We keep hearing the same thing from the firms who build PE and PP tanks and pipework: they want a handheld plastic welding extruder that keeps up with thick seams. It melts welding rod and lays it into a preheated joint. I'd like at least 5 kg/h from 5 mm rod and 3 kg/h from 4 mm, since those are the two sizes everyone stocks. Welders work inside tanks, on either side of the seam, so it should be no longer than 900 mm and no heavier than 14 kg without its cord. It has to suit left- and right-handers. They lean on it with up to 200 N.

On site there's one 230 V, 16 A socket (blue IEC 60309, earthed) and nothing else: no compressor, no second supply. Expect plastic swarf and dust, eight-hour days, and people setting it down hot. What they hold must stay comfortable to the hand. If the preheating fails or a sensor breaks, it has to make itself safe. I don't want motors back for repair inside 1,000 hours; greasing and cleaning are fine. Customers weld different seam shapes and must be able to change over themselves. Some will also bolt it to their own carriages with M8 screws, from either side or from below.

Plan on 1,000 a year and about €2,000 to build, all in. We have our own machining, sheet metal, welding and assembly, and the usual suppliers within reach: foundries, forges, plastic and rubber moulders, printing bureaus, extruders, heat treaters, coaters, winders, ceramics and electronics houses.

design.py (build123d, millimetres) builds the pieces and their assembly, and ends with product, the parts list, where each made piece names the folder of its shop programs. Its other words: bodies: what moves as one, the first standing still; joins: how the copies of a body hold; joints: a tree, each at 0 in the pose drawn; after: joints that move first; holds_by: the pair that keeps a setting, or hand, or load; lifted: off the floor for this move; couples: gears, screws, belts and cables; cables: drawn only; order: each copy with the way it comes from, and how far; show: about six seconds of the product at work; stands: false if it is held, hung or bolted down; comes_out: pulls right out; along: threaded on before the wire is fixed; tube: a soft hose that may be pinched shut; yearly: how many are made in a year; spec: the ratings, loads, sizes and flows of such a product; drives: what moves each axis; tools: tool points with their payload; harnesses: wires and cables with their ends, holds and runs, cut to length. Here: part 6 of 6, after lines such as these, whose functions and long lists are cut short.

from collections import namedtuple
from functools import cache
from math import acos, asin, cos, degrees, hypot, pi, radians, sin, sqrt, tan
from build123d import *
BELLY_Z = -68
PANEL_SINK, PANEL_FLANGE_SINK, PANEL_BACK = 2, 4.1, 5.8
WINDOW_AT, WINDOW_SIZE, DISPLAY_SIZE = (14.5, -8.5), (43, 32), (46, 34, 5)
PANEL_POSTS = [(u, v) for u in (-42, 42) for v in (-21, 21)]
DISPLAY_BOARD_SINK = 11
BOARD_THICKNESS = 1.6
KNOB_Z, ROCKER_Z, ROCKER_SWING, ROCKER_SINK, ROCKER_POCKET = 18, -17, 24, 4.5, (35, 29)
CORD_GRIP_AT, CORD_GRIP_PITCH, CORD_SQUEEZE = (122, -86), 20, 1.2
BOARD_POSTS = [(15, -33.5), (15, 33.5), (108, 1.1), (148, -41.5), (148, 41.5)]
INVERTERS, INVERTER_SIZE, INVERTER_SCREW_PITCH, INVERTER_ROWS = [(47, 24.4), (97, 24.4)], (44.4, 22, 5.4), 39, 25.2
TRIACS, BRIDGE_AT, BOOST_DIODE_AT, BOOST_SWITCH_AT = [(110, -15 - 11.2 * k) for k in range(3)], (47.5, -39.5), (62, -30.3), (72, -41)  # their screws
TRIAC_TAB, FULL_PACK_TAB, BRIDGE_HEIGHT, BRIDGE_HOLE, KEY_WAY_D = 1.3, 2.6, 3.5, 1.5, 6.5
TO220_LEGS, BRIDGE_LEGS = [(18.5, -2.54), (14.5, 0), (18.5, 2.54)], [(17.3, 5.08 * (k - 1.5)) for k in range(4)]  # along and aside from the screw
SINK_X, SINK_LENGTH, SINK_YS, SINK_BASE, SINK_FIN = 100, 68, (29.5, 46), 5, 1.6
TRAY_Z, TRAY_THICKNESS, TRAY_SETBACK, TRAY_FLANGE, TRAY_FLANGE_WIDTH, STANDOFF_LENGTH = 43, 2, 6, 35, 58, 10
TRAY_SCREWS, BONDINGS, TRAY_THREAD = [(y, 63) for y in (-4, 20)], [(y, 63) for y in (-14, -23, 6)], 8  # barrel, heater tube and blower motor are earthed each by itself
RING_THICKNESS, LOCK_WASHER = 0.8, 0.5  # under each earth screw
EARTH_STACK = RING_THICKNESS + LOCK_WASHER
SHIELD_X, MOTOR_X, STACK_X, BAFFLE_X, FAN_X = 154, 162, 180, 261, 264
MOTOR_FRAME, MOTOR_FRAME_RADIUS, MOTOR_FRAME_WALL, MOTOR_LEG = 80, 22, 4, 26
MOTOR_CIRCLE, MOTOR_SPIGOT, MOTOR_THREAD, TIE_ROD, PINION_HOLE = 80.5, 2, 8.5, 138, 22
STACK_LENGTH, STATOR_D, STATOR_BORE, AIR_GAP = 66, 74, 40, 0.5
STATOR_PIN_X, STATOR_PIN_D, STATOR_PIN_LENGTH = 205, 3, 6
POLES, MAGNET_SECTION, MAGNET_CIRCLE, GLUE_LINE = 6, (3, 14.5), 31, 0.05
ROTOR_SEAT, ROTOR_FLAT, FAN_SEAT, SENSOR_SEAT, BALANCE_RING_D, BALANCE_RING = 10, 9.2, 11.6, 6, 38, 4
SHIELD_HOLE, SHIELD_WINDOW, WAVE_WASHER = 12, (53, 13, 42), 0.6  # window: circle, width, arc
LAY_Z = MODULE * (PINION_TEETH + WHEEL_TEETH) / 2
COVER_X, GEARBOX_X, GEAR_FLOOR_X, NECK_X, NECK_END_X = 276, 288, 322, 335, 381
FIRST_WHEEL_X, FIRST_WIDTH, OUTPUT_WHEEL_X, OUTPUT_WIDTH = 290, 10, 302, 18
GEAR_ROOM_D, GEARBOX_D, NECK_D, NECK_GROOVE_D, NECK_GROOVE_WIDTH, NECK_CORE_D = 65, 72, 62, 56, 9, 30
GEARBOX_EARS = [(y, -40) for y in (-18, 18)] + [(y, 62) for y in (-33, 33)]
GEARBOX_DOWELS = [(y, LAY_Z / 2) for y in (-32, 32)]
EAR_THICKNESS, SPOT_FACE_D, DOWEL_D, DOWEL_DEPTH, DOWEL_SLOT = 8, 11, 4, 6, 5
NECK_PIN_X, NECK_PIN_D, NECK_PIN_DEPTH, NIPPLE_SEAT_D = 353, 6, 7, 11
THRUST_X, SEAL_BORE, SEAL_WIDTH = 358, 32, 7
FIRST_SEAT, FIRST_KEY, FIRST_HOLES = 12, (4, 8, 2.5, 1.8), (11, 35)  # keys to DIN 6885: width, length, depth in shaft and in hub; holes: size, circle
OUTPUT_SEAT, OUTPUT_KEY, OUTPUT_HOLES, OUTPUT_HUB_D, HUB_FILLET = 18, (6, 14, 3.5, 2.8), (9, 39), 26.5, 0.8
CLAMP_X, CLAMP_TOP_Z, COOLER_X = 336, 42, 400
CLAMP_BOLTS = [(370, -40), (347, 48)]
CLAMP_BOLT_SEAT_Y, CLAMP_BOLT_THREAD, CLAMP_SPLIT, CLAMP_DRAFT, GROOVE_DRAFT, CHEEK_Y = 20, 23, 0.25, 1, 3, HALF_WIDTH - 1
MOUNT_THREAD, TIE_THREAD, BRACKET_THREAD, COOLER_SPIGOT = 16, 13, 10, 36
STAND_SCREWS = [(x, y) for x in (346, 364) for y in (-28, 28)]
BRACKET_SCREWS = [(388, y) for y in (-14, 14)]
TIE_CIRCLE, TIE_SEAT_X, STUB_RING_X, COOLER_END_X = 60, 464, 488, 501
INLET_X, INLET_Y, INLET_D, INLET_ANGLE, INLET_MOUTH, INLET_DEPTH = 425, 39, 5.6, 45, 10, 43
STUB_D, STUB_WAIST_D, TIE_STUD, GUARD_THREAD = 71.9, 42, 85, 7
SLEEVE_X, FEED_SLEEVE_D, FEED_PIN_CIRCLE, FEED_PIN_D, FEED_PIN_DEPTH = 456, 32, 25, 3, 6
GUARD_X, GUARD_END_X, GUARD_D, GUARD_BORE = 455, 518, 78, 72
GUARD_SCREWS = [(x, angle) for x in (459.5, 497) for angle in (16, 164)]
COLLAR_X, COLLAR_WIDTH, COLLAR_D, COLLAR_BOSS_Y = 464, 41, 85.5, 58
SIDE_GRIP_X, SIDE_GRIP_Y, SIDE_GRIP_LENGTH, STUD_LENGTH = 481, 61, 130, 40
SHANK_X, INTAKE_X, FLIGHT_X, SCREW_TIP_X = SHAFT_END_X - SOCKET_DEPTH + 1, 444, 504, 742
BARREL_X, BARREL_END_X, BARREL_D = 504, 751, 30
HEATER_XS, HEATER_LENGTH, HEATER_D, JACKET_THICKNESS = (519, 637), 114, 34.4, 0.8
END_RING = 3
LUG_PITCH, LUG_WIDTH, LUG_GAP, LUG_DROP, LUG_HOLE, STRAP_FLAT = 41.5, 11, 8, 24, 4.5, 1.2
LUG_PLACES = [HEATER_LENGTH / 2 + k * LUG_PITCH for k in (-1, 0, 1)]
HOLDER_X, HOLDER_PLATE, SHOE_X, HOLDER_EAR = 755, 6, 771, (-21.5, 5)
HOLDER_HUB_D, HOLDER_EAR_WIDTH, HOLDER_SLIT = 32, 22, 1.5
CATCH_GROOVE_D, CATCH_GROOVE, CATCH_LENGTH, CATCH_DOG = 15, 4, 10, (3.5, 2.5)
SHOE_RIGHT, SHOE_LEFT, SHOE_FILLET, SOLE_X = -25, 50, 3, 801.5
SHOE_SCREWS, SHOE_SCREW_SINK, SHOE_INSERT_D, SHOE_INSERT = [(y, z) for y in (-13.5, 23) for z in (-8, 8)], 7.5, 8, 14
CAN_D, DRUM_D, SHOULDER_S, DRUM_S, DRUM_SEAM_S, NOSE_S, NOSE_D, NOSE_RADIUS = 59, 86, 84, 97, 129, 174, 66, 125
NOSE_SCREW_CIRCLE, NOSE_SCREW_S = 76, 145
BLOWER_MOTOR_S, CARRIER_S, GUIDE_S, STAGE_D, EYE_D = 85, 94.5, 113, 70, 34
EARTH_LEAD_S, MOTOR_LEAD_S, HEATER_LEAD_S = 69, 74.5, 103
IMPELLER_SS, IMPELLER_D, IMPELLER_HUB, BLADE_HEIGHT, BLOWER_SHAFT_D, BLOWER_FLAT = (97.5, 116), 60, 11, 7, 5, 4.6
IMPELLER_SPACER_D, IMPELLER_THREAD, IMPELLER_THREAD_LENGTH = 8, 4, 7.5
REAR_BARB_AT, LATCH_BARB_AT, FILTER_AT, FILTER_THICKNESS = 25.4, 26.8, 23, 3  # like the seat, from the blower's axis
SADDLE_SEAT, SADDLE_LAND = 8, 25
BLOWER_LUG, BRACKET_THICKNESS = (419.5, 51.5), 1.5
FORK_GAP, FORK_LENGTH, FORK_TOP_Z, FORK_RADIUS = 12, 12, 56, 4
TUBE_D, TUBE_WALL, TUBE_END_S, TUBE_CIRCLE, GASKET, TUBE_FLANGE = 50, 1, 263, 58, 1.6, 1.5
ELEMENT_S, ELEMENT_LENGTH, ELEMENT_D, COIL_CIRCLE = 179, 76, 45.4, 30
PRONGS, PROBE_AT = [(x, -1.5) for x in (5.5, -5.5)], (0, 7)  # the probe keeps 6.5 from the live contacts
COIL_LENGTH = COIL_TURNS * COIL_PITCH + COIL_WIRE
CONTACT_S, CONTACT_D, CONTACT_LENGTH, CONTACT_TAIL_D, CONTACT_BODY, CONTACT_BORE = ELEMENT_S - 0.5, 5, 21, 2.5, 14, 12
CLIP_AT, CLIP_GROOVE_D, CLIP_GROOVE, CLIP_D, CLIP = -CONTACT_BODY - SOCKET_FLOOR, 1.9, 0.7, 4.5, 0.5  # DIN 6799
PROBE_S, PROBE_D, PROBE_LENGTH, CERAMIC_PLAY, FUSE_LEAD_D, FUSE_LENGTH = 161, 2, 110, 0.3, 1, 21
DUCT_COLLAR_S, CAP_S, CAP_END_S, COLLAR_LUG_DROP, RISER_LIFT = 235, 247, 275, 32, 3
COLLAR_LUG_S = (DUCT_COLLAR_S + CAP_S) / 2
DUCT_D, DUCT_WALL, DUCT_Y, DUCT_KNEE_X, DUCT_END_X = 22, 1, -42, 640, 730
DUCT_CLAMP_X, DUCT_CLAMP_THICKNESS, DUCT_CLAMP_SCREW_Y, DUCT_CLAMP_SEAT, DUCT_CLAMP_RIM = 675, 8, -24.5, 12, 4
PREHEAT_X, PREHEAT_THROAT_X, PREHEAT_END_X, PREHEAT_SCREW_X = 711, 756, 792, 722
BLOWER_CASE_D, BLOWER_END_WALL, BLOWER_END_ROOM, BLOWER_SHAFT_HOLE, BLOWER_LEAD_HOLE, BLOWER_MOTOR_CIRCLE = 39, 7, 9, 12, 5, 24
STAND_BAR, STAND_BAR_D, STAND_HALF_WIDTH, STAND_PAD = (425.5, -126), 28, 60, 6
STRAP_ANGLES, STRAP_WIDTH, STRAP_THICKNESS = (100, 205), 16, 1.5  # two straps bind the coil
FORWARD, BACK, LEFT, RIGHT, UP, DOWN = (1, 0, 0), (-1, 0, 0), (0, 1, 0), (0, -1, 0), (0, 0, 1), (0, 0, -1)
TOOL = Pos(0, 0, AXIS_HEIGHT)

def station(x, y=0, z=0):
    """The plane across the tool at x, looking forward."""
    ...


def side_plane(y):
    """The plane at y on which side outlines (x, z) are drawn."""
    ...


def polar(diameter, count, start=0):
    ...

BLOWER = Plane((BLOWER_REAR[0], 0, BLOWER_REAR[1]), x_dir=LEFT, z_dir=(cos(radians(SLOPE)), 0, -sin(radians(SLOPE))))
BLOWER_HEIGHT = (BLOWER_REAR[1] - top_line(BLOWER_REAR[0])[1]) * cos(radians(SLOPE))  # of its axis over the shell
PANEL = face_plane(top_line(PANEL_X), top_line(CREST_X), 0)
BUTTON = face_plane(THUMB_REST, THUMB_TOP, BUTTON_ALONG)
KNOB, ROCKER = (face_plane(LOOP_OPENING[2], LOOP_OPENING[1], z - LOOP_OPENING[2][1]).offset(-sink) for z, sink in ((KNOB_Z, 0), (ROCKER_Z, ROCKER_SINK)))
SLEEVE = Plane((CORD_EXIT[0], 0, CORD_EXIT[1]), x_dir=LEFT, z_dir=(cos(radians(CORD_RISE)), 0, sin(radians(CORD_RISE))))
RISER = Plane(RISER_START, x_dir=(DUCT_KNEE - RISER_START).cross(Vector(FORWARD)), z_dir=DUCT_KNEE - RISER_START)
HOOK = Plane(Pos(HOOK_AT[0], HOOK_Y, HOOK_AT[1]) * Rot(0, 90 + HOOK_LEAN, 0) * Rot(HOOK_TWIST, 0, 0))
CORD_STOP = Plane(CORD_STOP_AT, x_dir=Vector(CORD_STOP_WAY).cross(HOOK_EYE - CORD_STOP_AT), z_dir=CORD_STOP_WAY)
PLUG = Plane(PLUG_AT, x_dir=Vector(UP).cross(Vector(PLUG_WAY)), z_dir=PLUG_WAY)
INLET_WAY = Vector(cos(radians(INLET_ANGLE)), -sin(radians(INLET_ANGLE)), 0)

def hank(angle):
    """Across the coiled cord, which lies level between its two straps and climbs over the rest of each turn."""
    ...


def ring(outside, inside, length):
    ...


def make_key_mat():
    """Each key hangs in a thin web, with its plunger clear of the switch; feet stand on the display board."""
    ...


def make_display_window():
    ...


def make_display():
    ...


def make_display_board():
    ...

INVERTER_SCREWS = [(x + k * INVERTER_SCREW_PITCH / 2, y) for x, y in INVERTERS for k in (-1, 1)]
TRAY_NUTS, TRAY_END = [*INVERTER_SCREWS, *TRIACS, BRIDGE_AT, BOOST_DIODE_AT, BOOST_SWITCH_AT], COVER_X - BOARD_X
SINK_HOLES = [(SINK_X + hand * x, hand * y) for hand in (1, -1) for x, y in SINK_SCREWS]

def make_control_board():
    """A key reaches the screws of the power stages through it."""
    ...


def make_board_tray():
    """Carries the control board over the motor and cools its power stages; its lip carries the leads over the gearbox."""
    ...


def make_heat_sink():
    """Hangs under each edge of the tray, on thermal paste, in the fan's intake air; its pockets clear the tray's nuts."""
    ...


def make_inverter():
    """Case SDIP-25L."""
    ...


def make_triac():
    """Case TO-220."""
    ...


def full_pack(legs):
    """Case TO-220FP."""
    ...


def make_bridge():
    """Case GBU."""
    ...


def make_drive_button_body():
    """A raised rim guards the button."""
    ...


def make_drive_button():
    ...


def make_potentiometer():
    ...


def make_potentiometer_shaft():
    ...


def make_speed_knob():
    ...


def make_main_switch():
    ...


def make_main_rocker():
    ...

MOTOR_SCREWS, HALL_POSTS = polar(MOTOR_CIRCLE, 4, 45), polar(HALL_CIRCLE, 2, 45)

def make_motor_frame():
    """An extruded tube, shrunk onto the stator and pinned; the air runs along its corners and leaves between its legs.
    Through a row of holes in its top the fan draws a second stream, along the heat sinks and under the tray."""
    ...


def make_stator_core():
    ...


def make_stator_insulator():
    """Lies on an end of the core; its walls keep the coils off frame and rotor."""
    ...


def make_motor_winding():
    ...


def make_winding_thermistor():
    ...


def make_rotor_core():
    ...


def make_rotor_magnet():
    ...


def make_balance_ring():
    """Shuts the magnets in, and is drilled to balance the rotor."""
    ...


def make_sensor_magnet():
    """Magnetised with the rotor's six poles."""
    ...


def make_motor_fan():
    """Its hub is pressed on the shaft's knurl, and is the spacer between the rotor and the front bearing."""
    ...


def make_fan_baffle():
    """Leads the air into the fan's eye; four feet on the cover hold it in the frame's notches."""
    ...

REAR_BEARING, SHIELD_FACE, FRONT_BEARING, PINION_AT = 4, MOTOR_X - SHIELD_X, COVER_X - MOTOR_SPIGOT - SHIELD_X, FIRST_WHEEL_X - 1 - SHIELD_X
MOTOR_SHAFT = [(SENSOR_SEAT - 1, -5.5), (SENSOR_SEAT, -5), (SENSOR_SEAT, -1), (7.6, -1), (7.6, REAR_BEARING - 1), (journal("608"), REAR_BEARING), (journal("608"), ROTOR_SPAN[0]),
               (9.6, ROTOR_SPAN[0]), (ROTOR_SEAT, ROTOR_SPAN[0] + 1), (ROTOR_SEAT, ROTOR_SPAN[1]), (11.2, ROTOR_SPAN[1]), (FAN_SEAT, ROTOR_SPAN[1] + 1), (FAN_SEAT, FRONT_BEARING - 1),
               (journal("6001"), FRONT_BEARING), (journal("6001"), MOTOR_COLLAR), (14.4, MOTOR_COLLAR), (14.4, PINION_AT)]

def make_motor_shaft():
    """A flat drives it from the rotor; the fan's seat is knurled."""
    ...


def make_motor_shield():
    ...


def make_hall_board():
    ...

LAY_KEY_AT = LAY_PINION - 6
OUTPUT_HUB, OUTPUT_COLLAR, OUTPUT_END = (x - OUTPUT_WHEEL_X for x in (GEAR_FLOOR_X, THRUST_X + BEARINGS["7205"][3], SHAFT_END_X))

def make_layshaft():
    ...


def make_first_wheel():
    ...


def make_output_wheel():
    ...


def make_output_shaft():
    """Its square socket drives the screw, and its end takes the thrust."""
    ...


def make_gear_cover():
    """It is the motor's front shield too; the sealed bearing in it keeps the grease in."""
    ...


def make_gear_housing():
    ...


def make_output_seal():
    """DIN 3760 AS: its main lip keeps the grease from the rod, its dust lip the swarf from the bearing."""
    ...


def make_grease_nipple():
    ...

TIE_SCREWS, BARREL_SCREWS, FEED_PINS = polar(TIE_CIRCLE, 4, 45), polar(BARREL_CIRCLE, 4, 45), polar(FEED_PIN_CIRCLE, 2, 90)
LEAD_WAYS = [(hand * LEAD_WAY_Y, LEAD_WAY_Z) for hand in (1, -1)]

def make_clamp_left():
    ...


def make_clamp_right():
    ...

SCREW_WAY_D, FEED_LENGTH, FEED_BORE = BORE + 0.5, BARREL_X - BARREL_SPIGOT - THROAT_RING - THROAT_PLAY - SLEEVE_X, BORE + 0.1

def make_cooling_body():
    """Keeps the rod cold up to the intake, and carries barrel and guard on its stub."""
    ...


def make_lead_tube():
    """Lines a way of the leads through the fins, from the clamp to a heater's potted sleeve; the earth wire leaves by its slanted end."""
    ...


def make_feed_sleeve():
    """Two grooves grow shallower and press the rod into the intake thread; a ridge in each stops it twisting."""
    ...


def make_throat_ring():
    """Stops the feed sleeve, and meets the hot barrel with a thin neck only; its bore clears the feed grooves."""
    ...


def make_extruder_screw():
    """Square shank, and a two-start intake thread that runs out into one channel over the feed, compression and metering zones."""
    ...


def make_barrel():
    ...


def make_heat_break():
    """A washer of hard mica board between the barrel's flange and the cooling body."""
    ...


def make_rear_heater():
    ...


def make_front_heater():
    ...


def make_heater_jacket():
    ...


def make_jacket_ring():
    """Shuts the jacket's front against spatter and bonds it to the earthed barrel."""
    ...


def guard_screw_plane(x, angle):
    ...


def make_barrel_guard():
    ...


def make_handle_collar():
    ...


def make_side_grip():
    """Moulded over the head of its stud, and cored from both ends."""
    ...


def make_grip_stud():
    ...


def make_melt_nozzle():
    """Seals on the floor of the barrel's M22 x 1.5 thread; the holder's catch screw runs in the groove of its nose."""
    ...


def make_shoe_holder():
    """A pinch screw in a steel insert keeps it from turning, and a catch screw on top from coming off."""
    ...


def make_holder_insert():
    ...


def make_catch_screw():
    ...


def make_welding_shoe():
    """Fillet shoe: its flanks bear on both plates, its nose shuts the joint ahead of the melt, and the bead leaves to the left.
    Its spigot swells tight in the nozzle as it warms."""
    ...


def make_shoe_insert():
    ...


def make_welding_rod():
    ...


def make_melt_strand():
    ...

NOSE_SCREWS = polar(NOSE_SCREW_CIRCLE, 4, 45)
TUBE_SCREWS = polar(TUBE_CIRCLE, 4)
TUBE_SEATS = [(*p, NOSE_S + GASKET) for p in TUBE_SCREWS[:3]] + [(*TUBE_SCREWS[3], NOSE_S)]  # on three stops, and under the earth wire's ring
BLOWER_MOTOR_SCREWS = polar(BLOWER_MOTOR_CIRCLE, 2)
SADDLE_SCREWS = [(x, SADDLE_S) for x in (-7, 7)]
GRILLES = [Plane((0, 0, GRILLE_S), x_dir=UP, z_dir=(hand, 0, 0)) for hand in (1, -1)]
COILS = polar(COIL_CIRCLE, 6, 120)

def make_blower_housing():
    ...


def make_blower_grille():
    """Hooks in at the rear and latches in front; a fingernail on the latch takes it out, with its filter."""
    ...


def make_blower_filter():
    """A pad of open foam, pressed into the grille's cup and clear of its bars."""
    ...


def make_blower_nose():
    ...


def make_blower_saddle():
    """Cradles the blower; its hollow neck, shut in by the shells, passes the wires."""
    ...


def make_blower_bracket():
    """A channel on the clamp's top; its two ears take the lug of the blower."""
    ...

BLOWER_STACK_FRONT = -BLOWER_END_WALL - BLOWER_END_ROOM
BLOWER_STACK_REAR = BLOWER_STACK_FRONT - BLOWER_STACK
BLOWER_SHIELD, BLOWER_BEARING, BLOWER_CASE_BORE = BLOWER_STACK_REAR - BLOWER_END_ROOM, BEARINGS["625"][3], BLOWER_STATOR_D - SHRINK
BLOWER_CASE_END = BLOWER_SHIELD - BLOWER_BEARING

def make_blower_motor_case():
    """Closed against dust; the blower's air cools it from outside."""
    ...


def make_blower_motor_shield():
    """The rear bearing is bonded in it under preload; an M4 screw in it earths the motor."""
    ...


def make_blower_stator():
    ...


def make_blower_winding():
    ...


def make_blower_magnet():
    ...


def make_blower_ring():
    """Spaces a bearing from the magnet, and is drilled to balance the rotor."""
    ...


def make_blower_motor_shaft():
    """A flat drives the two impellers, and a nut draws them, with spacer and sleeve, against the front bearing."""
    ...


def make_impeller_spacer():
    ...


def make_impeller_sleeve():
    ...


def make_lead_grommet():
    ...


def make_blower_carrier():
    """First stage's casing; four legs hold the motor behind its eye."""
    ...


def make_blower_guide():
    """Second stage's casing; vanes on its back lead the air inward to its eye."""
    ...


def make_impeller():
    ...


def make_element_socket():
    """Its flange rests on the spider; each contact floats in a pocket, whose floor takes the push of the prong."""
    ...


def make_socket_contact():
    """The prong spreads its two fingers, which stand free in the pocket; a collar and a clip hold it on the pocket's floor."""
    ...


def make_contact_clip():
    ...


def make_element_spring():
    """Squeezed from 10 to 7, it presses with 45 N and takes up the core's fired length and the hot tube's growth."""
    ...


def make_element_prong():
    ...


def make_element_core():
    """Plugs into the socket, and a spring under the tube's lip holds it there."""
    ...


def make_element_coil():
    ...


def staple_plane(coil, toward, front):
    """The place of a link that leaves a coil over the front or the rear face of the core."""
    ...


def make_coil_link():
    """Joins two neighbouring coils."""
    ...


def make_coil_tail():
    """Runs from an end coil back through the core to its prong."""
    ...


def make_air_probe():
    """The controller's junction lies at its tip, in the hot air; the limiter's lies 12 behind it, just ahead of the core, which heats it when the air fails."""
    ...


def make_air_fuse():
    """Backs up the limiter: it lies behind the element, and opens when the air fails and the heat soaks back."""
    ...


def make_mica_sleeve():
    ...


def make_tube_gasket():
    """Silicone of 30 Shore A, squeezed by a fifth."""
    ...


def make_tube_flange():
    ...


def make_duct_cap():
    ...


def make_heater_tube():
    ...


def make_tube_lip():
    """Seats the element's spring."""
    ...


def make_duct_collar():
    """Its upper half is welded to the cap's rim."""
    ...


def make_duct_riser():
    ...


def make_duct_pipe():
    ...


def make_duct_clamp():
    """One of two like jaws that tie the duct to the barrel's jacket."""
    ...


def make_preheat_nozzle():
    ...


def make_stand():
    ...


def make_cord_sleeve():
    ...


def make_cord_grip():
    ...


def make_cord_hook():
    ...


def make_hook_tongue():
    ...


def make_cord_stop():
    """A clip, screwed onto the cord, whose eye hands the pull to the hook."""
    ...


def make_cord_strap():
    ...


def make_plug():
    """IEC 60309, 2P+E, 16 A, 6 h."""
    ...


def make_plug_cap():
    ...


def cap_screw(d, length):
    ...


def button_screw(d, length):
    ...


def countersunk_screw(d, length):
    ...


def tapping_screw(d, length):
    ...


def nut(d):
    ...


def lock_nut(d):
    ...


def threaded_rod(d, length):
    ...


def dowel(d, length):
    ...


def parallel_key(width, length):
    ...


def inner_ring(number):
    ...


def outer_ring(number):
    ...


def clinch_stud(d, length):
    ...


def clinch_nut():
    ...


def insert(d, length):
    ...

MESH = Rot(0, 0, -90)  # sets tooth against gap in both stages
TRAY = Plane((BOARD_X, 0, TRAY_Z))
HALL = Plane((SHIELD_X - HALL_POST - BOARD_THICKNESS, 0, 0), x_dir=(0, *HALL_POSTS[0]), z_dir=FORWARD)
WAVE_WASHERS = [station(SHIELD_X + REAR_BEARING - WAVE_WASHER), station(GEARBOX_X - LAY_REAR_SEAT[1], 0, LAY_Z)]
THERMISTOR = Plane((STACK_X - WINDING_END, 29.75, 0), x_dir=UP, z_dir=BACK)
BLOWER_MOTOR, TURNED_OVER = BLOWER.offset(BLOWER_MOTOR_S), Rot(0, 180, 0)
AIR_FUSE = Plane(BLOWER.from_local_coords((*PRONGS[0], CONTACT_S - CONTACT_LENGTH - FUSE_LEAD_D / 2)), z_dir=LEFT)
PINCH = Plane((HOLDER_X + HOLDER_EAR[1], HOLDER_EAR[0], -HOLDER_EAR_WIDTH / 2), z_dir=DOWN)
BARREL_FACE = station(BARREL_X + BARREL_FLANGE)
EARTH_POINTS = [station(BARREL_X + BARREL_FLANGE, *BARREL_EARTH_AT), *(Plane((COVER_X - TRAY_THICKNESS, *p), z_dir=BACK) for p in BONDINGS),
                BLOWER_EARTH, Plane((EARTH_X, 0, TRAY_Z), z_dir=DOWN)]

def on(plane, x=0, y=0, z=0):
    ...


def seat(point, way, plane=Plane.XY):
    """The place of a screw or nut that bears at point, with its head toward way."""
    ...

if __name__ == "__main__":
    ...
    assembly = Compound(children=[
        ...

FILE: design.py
        on(PANEL) * make_key_mat(),  # Key mat-1
        on(PANEL, *WINDOW_AT, -PANEL_SINK - 1) * make_display_window(),  # Display window-1
        on(PANEL, *WINDOW_AT, BOARD_THICKNESS - DISPLAY_BOARD_SINK) * make_display(),  # Display-1
        on(PANEL, z=-DISPLAY_BOARD_SINK) * make_display_board(),  # Display board-1
        *[seat((u, v, -DISPLAY_BOARD_SINK), DOWN, PANEL) * tapping_screw(2.2, 6.5) for u, v in PANEL_POSTS],  # Display screw
        on(BUTTON) * make_drive_button_body(),  # Drive button body-1
        on(BUTTON) * make_drive_button(),  # Drive button-1
        on(KNOB) * make_potentiometer(),  # Potentiometer-1
        on(KNOB) * make_potentiometer_shaft(),  # Potentiometer shaft-1
        on(KNOB) * make_speed_knob(),  # Speed knob-1
        on(ROCKER) * make_main_switch(),  # Main switch-1
        on(ROCKER) * Rot(0, -ROCKER_SWING / 2, 0) * make_main_rocker(),  # Main rocker-1
        on(TRAY) * make_board_tray(),  # Board tray-1
        *[seat((COVER_X - TRAY_THICKNESS, y, z), BACK) * cap_screw(4, 8) for y, z in TRAY_SCREWS],  # Tray screw
        *[on(TRAY, x, y) * ring(4.2, 3, STANDOFF_LENGTH) for x, y in BOARD_POSTS],  # Standoff
        *[seat((x, y, 0), DOWN, TRAY) * clinch_nut() for x, y in TRAY_NUTS],  # Tray nut
        on(TRAY, z=STANDOFF_LENGTH) * make_control_board(),  # Control board-1
        *[on(TRAY, *p, TRAY_THICKNESS) * make_inverter() for p in INVERTERS],  # Inverter
        *[on(TRAY, *p, TRAY_THICKNESS + INVERTER_SIZE[2]) * cap_screw(3, 10) for p in INVERTER_SCREWS],  # Inverter screw
        *[on(TRAY, *p, TRAY_THICKNESS) * Rot(0, 0, -90) * make_triac() for p in TRIACS],  # Triac
        on(TRAY, *BRIDGE_AT, TRAY_THICKNESS) * make_bridge(),  # Bridge-1
        on(TRAY, *BOOST_DIODE_AT, TRAY_THICKNESS) * Rot(0, 0, -90) * full_pack(TO220_LEGS[::2]),  # Boost diode-1
        on(TRAY, *BOOST_SWITCH_AT, TRAY_THICKNESS) * Rot(0, 0, -90) * full_pack(TO220_LEGS),  # Boost switch-1
        *[on(TRAY, *p, TRAY_THICKNESS + TRIAC_TAB) * cap_screw(3, 6) for p in TRIACS],  # Triac screw
        *[on(TRAY, *p, TRAY_THICKNESS + seat_z) * cap_screw(3, 8)
          for p, seat_z in ((BRIDGE_AT, BRIDGE_HEIGHT), (BOOST_DIODE_AT, FULL_PACK_TAB), (BOOST_SWITCH_AT, FULL_PACK_TAB))],  # Rectifier screw
        *[on(TRAY, SINK_X) * Rot(0, 0, turn) * make_heat_sink() for turn in (0, 180)],  # Heat sink
        *[on(TRAY, *p, TRAY_THICKNESS) * countersunk_screw(3, 8) for p in SINK_HOLES],  # Sink screw
        *[on(TRAY, x, y, STANDOFF_LENGTH + BOARD_THICKNESS) * cap_screw(3, 6) for x, y in BOARD_POSTS],  # Board screw
        on(EARTH_POINTS[-1], z=-TRAY_THICKNESS) * clinch_stud(4, 12),  # Earth stud-1
        *[on(p, z=RING_THICKNESS) * ring(8, 4.3, LOCK_WASHER) for p in EARTH_POINTS],  # Earth washer
        *[on(p, z=EARTH_STACK) * cap_screw(4, 8) for p in EARTH_POINTS[:-1]],  # Earth screw
        on(EARTH_POINTS[-1], z=EARTH_STACK) * nut(4),  # Earth nut-1
        on(station(MOTOR_X)) * make_motor_frame(),  # Motor frame-1
        on(station(SHIELD_X)) * make_motor_shield(),  # Motor shield-1
        *[on(station(COVER_X + MOTOR_THREAD - 0.5), *p) * threaded_rod(5, TIE_ROD) for p in MOTOR_SCREWS],  # Motor tie rod
        *[seat((SHIELD_X, y, z), BACK) * lock_nut(5) for y, z in MOTOR_SCREWS],  # Motor nut
        on(station(STACK_X)) * make_stator_core(),  # Stator core-1
        seat((STATOR_PIN_X, MOTOR_FRAME / 2, 0), RIGHT) * dowel(STATOR_PIN_D, STATOR_PIN_LENGTH),  # Stator pin-1
        *[on(station(x)) * Rot(flip, 0, 0) * make_stator_insulator() for x, flip in ((STACK_X, 180), (STACK_X + STACK_LENGTH, 0))],  # Stator insulator
        on(station(STACK_X)) * make_motor_winding(),  # Motor winding-1
        on(THERMISTOR) * make_winding_thermistor(),  # Winding thermistor-1
        on(station(SHIELD_X)) * MESH * make_motor_shaft(),  # Motor shaft-1
        on(station(STACK_X)) * MESH * make_rotor_core(),  # Rotor core-1
        *[on(station(STACK_X + GLUE_LINE)) * MESH * pole * make_rotor_magnet() for pole in PolarLocations(MAGNET_CIRCLE / 2, POLES)],  # Rotor magnet
        *[on(station(x)) * make_balance_ring() for x in (STACK_X - BALANCE_RING, STACK_X + STACK_LENGTH)],  # Balance ring
        on(station(FAN_X)) * MESH * make_motor_fan(),  # Motor fan-1
        on(station(BAFFLE_X)) * make_fan_baffle(),  # Fan baffle-1
        on(station(SHIELD_X + FRONT_BEARING)) * outer_ring("6001"),  # Motor front bearing outer-1
        on(station(SHIELD_X + FRONT_BEARING)) * inner_ring("6001"),  # Motor front bearing inner-1
        on(station(SHIELD_X + REAR_BEARING)) * outer_ring("608"),  # Motor rear bearing outer-1
        on(station(SHIELD_X + REAR_BEARING)) * inner_ring("608"),  # Motor rear bearing inner-1
        *[on(p) * ring(21, 15, WAVE_WASHER + 0.2) for p in WAVE_WASHERS],  # Wave washer
        on(station(SHIELD_X + MOTOR_SHAFT[1][1])) * make_sensor_magnet(),  # Sensor magnet-1
        on(HALL) * make_hall_board(),  # Hall board-1
        *[seat((HALL.origin.X, y, z), BACK) * cap_screw(3, 8) for y, z in HALL_POSTS],  # Hall screw
        on(station(COVER_X)) * make_gear_cover(),  # Gear cover-1
        on(station(GEARBOX_X)) * make_gear_housing(),  # Gear housing-1
        *[on(station(GEARBOX_X - DOWEL_DEPTH), *p) * dowel(DOWEL_D, 2 * DOWEL_DEPTH) for p in GEARBOX_DOWELS],  # Cover dowel
        *[on(station(GEARBOX_X + EAR_THICKNESS), *p) * cap_screw(5, 20) for p in GEARBOX_EARS],  # Cover screw
        on(station(GEARBOX_X, 0, LAY_Z)) * MESH * make_layshaft(),  # Layshaft-1
        on(station(FIRST_WHEEL_X, 0, LAY_Z)) * MESH * make_first_wheel(),  # First wheel-1
        on(station(GEARBOX_X + LAY_KEY_AT, 0, LAY_Z - FIRST_SEAT / 2 + FIRST_KEY[2])) * MESH * parallel_key(*FIRST_KEY[:2]),  # Layshaft key-1
        on(station(GEARBOX_X - 7, 0, LAY_Z)) * outer_ring("608"),  # Layshaft rear bearing outer-1
        on(station(GEARBOX_X - 7, 0, LAY_Z)) * inner_ring("608"),  # Layshaft rear bearing inner-1
        on(station(GEAR_FLOOR_X, 0, LAY_Z)) * outer_ring("6000"),  # Layshaft front bearing outer-1
        on(station(GEAR_FLOOR_X, 0, LAY_Z)) * inner_ring("6000"),  # Layshaft front bearing inner-1
        on(station(OUTPUT_WHEEL_X)) * make_output_shaft(),  # Output shaft-1
        on(station(OUTPUT_WHEEL_X)) * make_output_wheel(),  # Output wheel-1
        on(station(OUTPUT_WHEEL_X + OUTPUT_HUB / 2, OUTPUT_SEAT / 2 - OUTPUT_KEY[2])) * parallel_key(*OUTPUT_KEY[:2]),  # Output key-1
        on(station(GEAR_FLOOR_X)) * outer_ring("6004"),  # Output bearing outer-1
        on(station(GEAR_FLOOR_X)) * inner_ring("6004"),  # Output bearing inner-1
        on(station(THRUST_X)) * outer_ring("7205"),  # Thrust bearing outer-1
        on(station(THRUST_X)) * inner_ring("7205"),  # Thrust bearing inner-1
        on(station(NECK_END_X - SEAL_WIDTH)) * make_output_seal(),  # Output seal-1
        *[seat((NECK_PIN_X, k * (NECK_D / 2 - NECK_PIN_DEPTH), 0), (0, k, 0)) * dowel(NECK_PIN_D, 2 * NECK_PIN_DEPTH) for k in (1, -1)],  # Neck pin
        seat((NECK_PIN_X, 0, 1 - NECK_D / 2), DOWN) * make_grease_nipple(),  # Grease nipple-1
        TOOL * make_clamp_left(),  # Clamp left-1
        TOOL * make_clamp_right(),  # Clamp right-1

        *[seat((x, CLAMP_BOLT_SEAT_Y, z), LEFT) * cap_screw(6, 35) for x, z in CLAMP_BOLTS],  # Clamp bolt
        on(station(COOLER_X)) * make_cooling_body(),  # Cooling body-1
        *[on(station(COOLER_X - TIE_THREAD + 1), *p) * TURNED_OVER * threaded_rod(6, TIE_STUD) for p in TIE_SCREWS],  # Tie stud
        *[on(station(TIE_SEAT_X)) * place * Rot(0, 0, 30) * nut(6) for place in PolarLocations(TIE_CIRCLE / 2, 4, 45)],  # Tie nut
        *[on(station(COOLER_X, *p)) * Rot(0, 0, turn) * make_lead_tube() for p, turn in zip(LEAD_WAYS, (180, 0))],  # Lead tube
        on(station(SLEEVE_X)) * make_feed_sleeve(),  # Feed sleeve-1
        on(station(SLEEVE_X + FEED_LENGTH)) * make_throat_ring(),  # Throat ring-1
        on(station(COOLER_END_X)) * make_heat_break(),  # Heat break-1
        *[on(station(SLEEVE_X - FEED_PIN_DEPTH), *p) * dowel(FEED_PIN_D, 2 * FEED_PIN_DEPTH) for p in FEED_PINS],  # Sleeve pin
        on(station(SHANK_X)) * make_extruder_screw(),  # Extruder screw-1
        on(station(BARREL_X)) * make_barrel(),  # Barrel-1
        *[on(BARREL_FACE, *p) * cap_screw(6, 20) for p in BARREL_SCREWS],  # Barrel screw
        on(station(HEATER_XS[0])) * make_rear_heater(),  # Rear heater-1
        on(station(HEATER_XS[1])) * make_front_heater(),  # Front heater-1
        *[on(station(x)) * make_heater_jacket() for x in HEATER_XS],  # Heater jacket
        *[on(station(x + HEATER_LENGTH - END_RING)) * make_jacket_ring() for x in HEATER_XS],  # Jacket ring
        *[seat((x + s, -LUG_GAP / 2 - JACKET_THICKNESS, -LUG_DROP), RIGHT) * cap_screw(4, 16) for x in HEATER_XS for s in LUG_PLACES],  # Jacket screw
        *[seat((x + s, LUG_GAP / 2 + JACKET_THICKNESS, -LUG_DROP), LEFT) * nut(4) for x in HEATER_XS for s in LUG_PLACES],  # Jacket nut
        on(station(GUARD_X)) * make_barrel_guard(),  # Barrel guard-1
        *[on(guard_screw_plane(*p)) * countersunk_screw(3, 8) for p in GUARD_SCREWS],  # Guard screw
        on(station(COLLAR_X)) * make_handle_collar(),  # Handle collar-1
        seat((SIDE_GRIP_X, SIDE_GRIP_Y, 0), LEFT) * make_side_grip(),  # Side grip-1
        seat((SIDE_GRIP_X, GUARD_D / 2 + STUD_LENGTH, 0), LEFT) * make_grip_stud(),  # Grip stud-1
        on(station(BARREL_END_X)) * make_melt_nozzle(),  # Melt nozzle-1
        on(station(HOLDER_X)) * make_shoe_holder(),  # Shoe holder-1
        on(PINCH, z=-HOLDER_EAR_WIDTH) * make_holder_insert(),  # Holder insert-1
        on(PINCH) * ring(10, 5.3, 1),  # Holder washer-1
        on(PINCH, z=1) * cap_screw(5, 25),  # Holder screw-1
        seat((HOLDER_X + HOLDER_EAR[1], 0, CATCH_GROOVE_D / 2), UP) * make_catch_screw(),  # Catch screw-1
        on(station(SHOE_X)) * make_welding_shoe(),  # Welding shoe-1
        *[seat((SHOE_X - HOLDER_PLATE, y, z), BACK) * cap_screw(4, 16) for y, z in SHOE_SCREWS],  # Shoe screw
        *[on(station(SHOE_X, *p)) * make_shoe_insert() for p in SHOE_SCREWS],  # Shoe insert
        seat(Vector(INLET_X, INLET_Y, 0) + INLET_WAY * 9, INLET_WAY) * make_welding_rod(),  # Welding rod-1
        on(station(SOLE_X - 3)) * make_melt_strand(),  # Melt strand-1
        on(BLOWER) * make_blower_housing(),  # Blower housing-1
        *[on(BLOWER) * side.location * make_blower_grille() for side in GRILLES],  # Blower grille
        *[on(BLOWER) * side.offset(FILTER_AT).location * make_blower_filter() for side in GRILLES],  # Blower filter
        on(BLOWER) * make_blower_nose(),  # Blower nose-1
        *[on(BLOWER, *p, NOSE_SCREW_S) * tapping_screw(2.9, 25) for p in NOSE_SCREWS],  # Nose screw
        on(BLOWER) * make_blower_saddle(),  # Blower saddle-1
        *[seat((x, SADDLE_SEAT - BLOWER_HEIGHT, s), (0, -1, 0), BLOWER) * cap_screw(3, 14) for x, s in SADDLE_SCREWS],  # Saddle screw
        *[seat((x, -SADDLE_LAND, s), (0, 1, 0), BLOWER) * lock_nut(3) for x, s in SADDLE_SCREWS],  # Saddle nut
        TOOL * make_blower_bracket(),  # Blower bracket-1
        *[seat((x, y, CLAMP_TOP_Z + BRACKET_THICKNESS), UP) * cap_screw(4, 10) for x, y in BRACKET_SCREWS],  # Bracket screw
        seat((BLOWER_LUG[0], -FORK_GAP / 2 - BRACKET_THICKNESS, BLOWER_LUG[1]), RIGHT) * cap_screw(4, 22),  # Blower bolt-1
        seat((BLOWER_LUG[0], FORK_GAP / 2 + BRACKET_THICKNESS, BLOWER_LUG[1]), LEFT) * lock_nut(4),  # Blower nut-1
        on(BLOWER_MOTOR) * make_blower_motor_case(),  # Blower motor case-1
        seat((0, -BLOWER_CASE_D / 2, MOTOR_LEAD_S), (0, -1, 0), BLOWER) * make_lead_grommet(),  # Lead grommet-1
        on(BLOWER_MOTOR, z=BLOWER_SHIELD) * TURNED_OVER * make_blower_motor_shield(),  # Blower motor shield-1
        on(BLOWER_MOTOR, z=BLOWER_STACK_REAR) * make_blower_stator(),  # Blower stator-1
        on(BLOWER_MOTOR, z=BLOWER_STACK_FRONT) * TURNED_OVER * make_blower_winding(),  # Blower winding-1
        on(BLOWER_MOTOR) * make_blower_motor_shaft(),  # Blower motor shaft-1
        on(BLOWER_MOTOR, z=BLOWER_STACK_REAR) * make_blower_magnet(),  # Blower magnet-1
        *[p * make_blower_ring() for p in (on(BLOWER_MOTOR, z=BLOWER_STACK_FRONT), on(BLOWER_MOTOR, z=BLOWER_STACK_REAR) * TURNED_OVER)],  # Blower ring
        *[on(BLOWER_MOTOR, z=z) * outer_ring("625") for z in (-BLOWER_END_WALL, BLOWER_CASE_END)],  # Blower bearing outer
        *[on(BLOWER_MOTOR, z=z) * inner_ring("625") for z in (-BLOWER_END_WALL, BLOWER_CASE_END)],  # Blower bearing inner
        *[on(BLOWER_MOTOR, *p, 2.5) * cap_screw(3, 8) for p in BLOWER_MOTOR_SCREWS],  # Blower motor screw
        on(BLOWER, z=CARRIER_S) * make_blower_carrier(),  # Blower carrier-1
        on(BLOWER, z=GUIDE_S) * make_blower_guide(),  # Blower guide-1
        *[on(BLOWER, z=s) * make_impeller() for s in IMPELLER_SS],  # Impeller
        on(BLOWER_MOTOR, z=BLOWER_BEARING - BLOWER_END_WALL) * make_impeller_sleeve(),  # Impeller sleeve-1
        on(BLOWER, z=IMPELLER_SS[0] + IMPELLER_HUB) * make_impeller_spacer(),  # Impeller spacer-1
        on(BLOWER, z=IMPELLER_SS[1] + IMPELLER_HUB) * lock_nut(IMPELLER_THREAD),  # Impeller nut-1
        on(BLOWER, z=NOSE_S) * make_element_socket(),  # Element socket-1
        *[on(BLOWER, *p, CONTACT_S) * make_socket_contact() for p in PRONGS],  # Socket contact
        *[on(BLOWER, *p, CONTACT_S + CLIP_AT - CLIP_GROOVE) * make_contact_clip() for p in PRONGS],  # Contact clip
        on(BLOWER, z=ELEMENT_S + ELEMENT_LENGTH) * make_element_spring(),  # Element spring-1
        *[on(BLOWER, *p, ELEMENT_S) * make_element_prong() for p in PRONGS],  # Element prong
        on(BLOWER, z=ELEMENT_S) * make_element_core(),  # Element core-1
        *[on(BLOWER, *p, ELEMENT_S + (ELEMENT_LENGTH - COIL_LENGTH) / 2) * make_element_coil() for p in COILS],  # Element coil
        *[on(BLOWER) * staple_plane(*COILS[k:k + 2], k % 2).location * make_coil_link() for k in range(5)],  # Coil link
        *[on(BLOWER) * staple_plane(coil, prong, True).location * make_coil_tail() for coil, prong in zip(COILS[::-5], PRONGS)],  # Coil tail
        on(BLOWER, *PROBE_AT, PROBE_S) * make_air_probe(),  # Air probe-1
        on(AIR_FUSE) * make_air_fuse(),  # Air fuse-1
        on(BLOWER, z=NOSE_S + GASKET) * make_mica_sleeve(),  # Mica sleeve-1
        on(BLOWER, z=NOSE_S) * make_tube_gasket(),  # Tube gasket-1
        on(BLOWER, *TUBE_SCREWS[3], NOSE_S) * ring(6.2, 3.1, GASKET - RING_THICKNESS),  # Tube washer-1
        on(BLOWER, z=NOSE_S + GASKET) * make_tube_flange(),  # Tube flange-1
        on(BLOWER, z=NOSE_S + GASKET + TUBE_FLANGE) * make_heater_tube(),  # Heater tube-1
        on(BLOWER, z=TUBE_END_S - TUBE_WALL) * make_tube_lip(),  # Tube lip-1
        *[on(BLOWER, *p) * insert(3, 6) for p in TUBE_SEATS],  # Tube insert
        *[on(BLOWER, *p, NOSE_S + GASKET + TUBE_FLANGE) * cap_screw(3, 8) for p in TUBE_SCREWS],  # Tube screw
        on(BLOWER, z=CAP_S) * make_duct_cap(),  # Duct cap-1
        on(BLOWER, z=DUCT_COLLAR_S) * make_duct_collar(),  # Duct collar-1
        seat((-LUG_GAP / 2 - TUBE_WALL, -COLLAR_LUG_DROP, COLLAR_LUG_S), (-1, 0, 0), BLOWER) * cap_screw(4, 16),  # Collar screw-1
        seat((LUG_GAP / 2 + TUBE_WALL, -COLLAR_LUG_DROP, COLLAR_LUG_S), (1, 0, 0), BLOWER) * nut(4),  # Collar nut-1
        on(RISER) * make_duct_riser(),  # Duct riser-1
        on(station(DUCT_KNEE_X, DUCT_Y)) * make_duct_pipe(),  # Duct pipe-1
        *[on(station(DUCT_CLAMP_X)) * Rot(flip, 0, 0) * make_duct_clamp() for flip in (0, 180)],  # Duct clamp
        seat((DUCT_CLAMP_X, DUCT_CLAMP_SCREW_Y, DUCT_CLAMP_SEAT), UP) * cap_screw(3, 30),  # Duct clamp screw-1
        seat((DUCT_CLAMP_X, DUCT_CLAMP_SCREW_Y, -DUCT_CLAMP_SEAT), DOWN) * nut(3),  # Duct clamp nut-1
        on(station(PREHEAT_X, DUCT_Y)) * make_preheat_nozzle(),  # Preheat nozzle-1
        seat((PREHEAT_SCREW_X, DUCT_Y, -DUCT_D / 2 - 6), DOWN) * cap_screw(4, 6),  # Nozzle lock screw-1
        TOOL * make_stand(),  # Stand-1
        *[seat((x, y, BELLY_Z - STAND_PAD), DOWN) * button_screw(8, 20) for x, y in STAND_SCREWS],  # Stand screw
        on(SLEEVE) * make_cord_sleeve(),  # Cord sleeve-1
        on(side_plane(0), *CORD_GRIP_AT) * make_cord_grip(),  # Cord grip-1
        *[on(side_plane(-3), CORD_GRIP_AT[0], CORD_GRIP_AT[1] + z) * tapping_screw(2.9, 9.5) for _, z in polar(CORD_GRIP_PITCH, 2, 90)],  # Cord grip screw
        on(HOOK) * make_cord_hook(),  # Cord hook-1
        on(HOOK) * make_hook_tongue(),  # Hook tongue-1
        on(CORD_STOP) * make_cord_stop(),  # Cord stop-1
        *[on(hank(angle)) * make_cord_strap() for angle in STRAP_ANGLES],  # Cord strap
        on(PLUG) * make_plug(),  # Plug-1
        on(PLUG) * make_plug_cap(),  # Plug cap-1
    ])
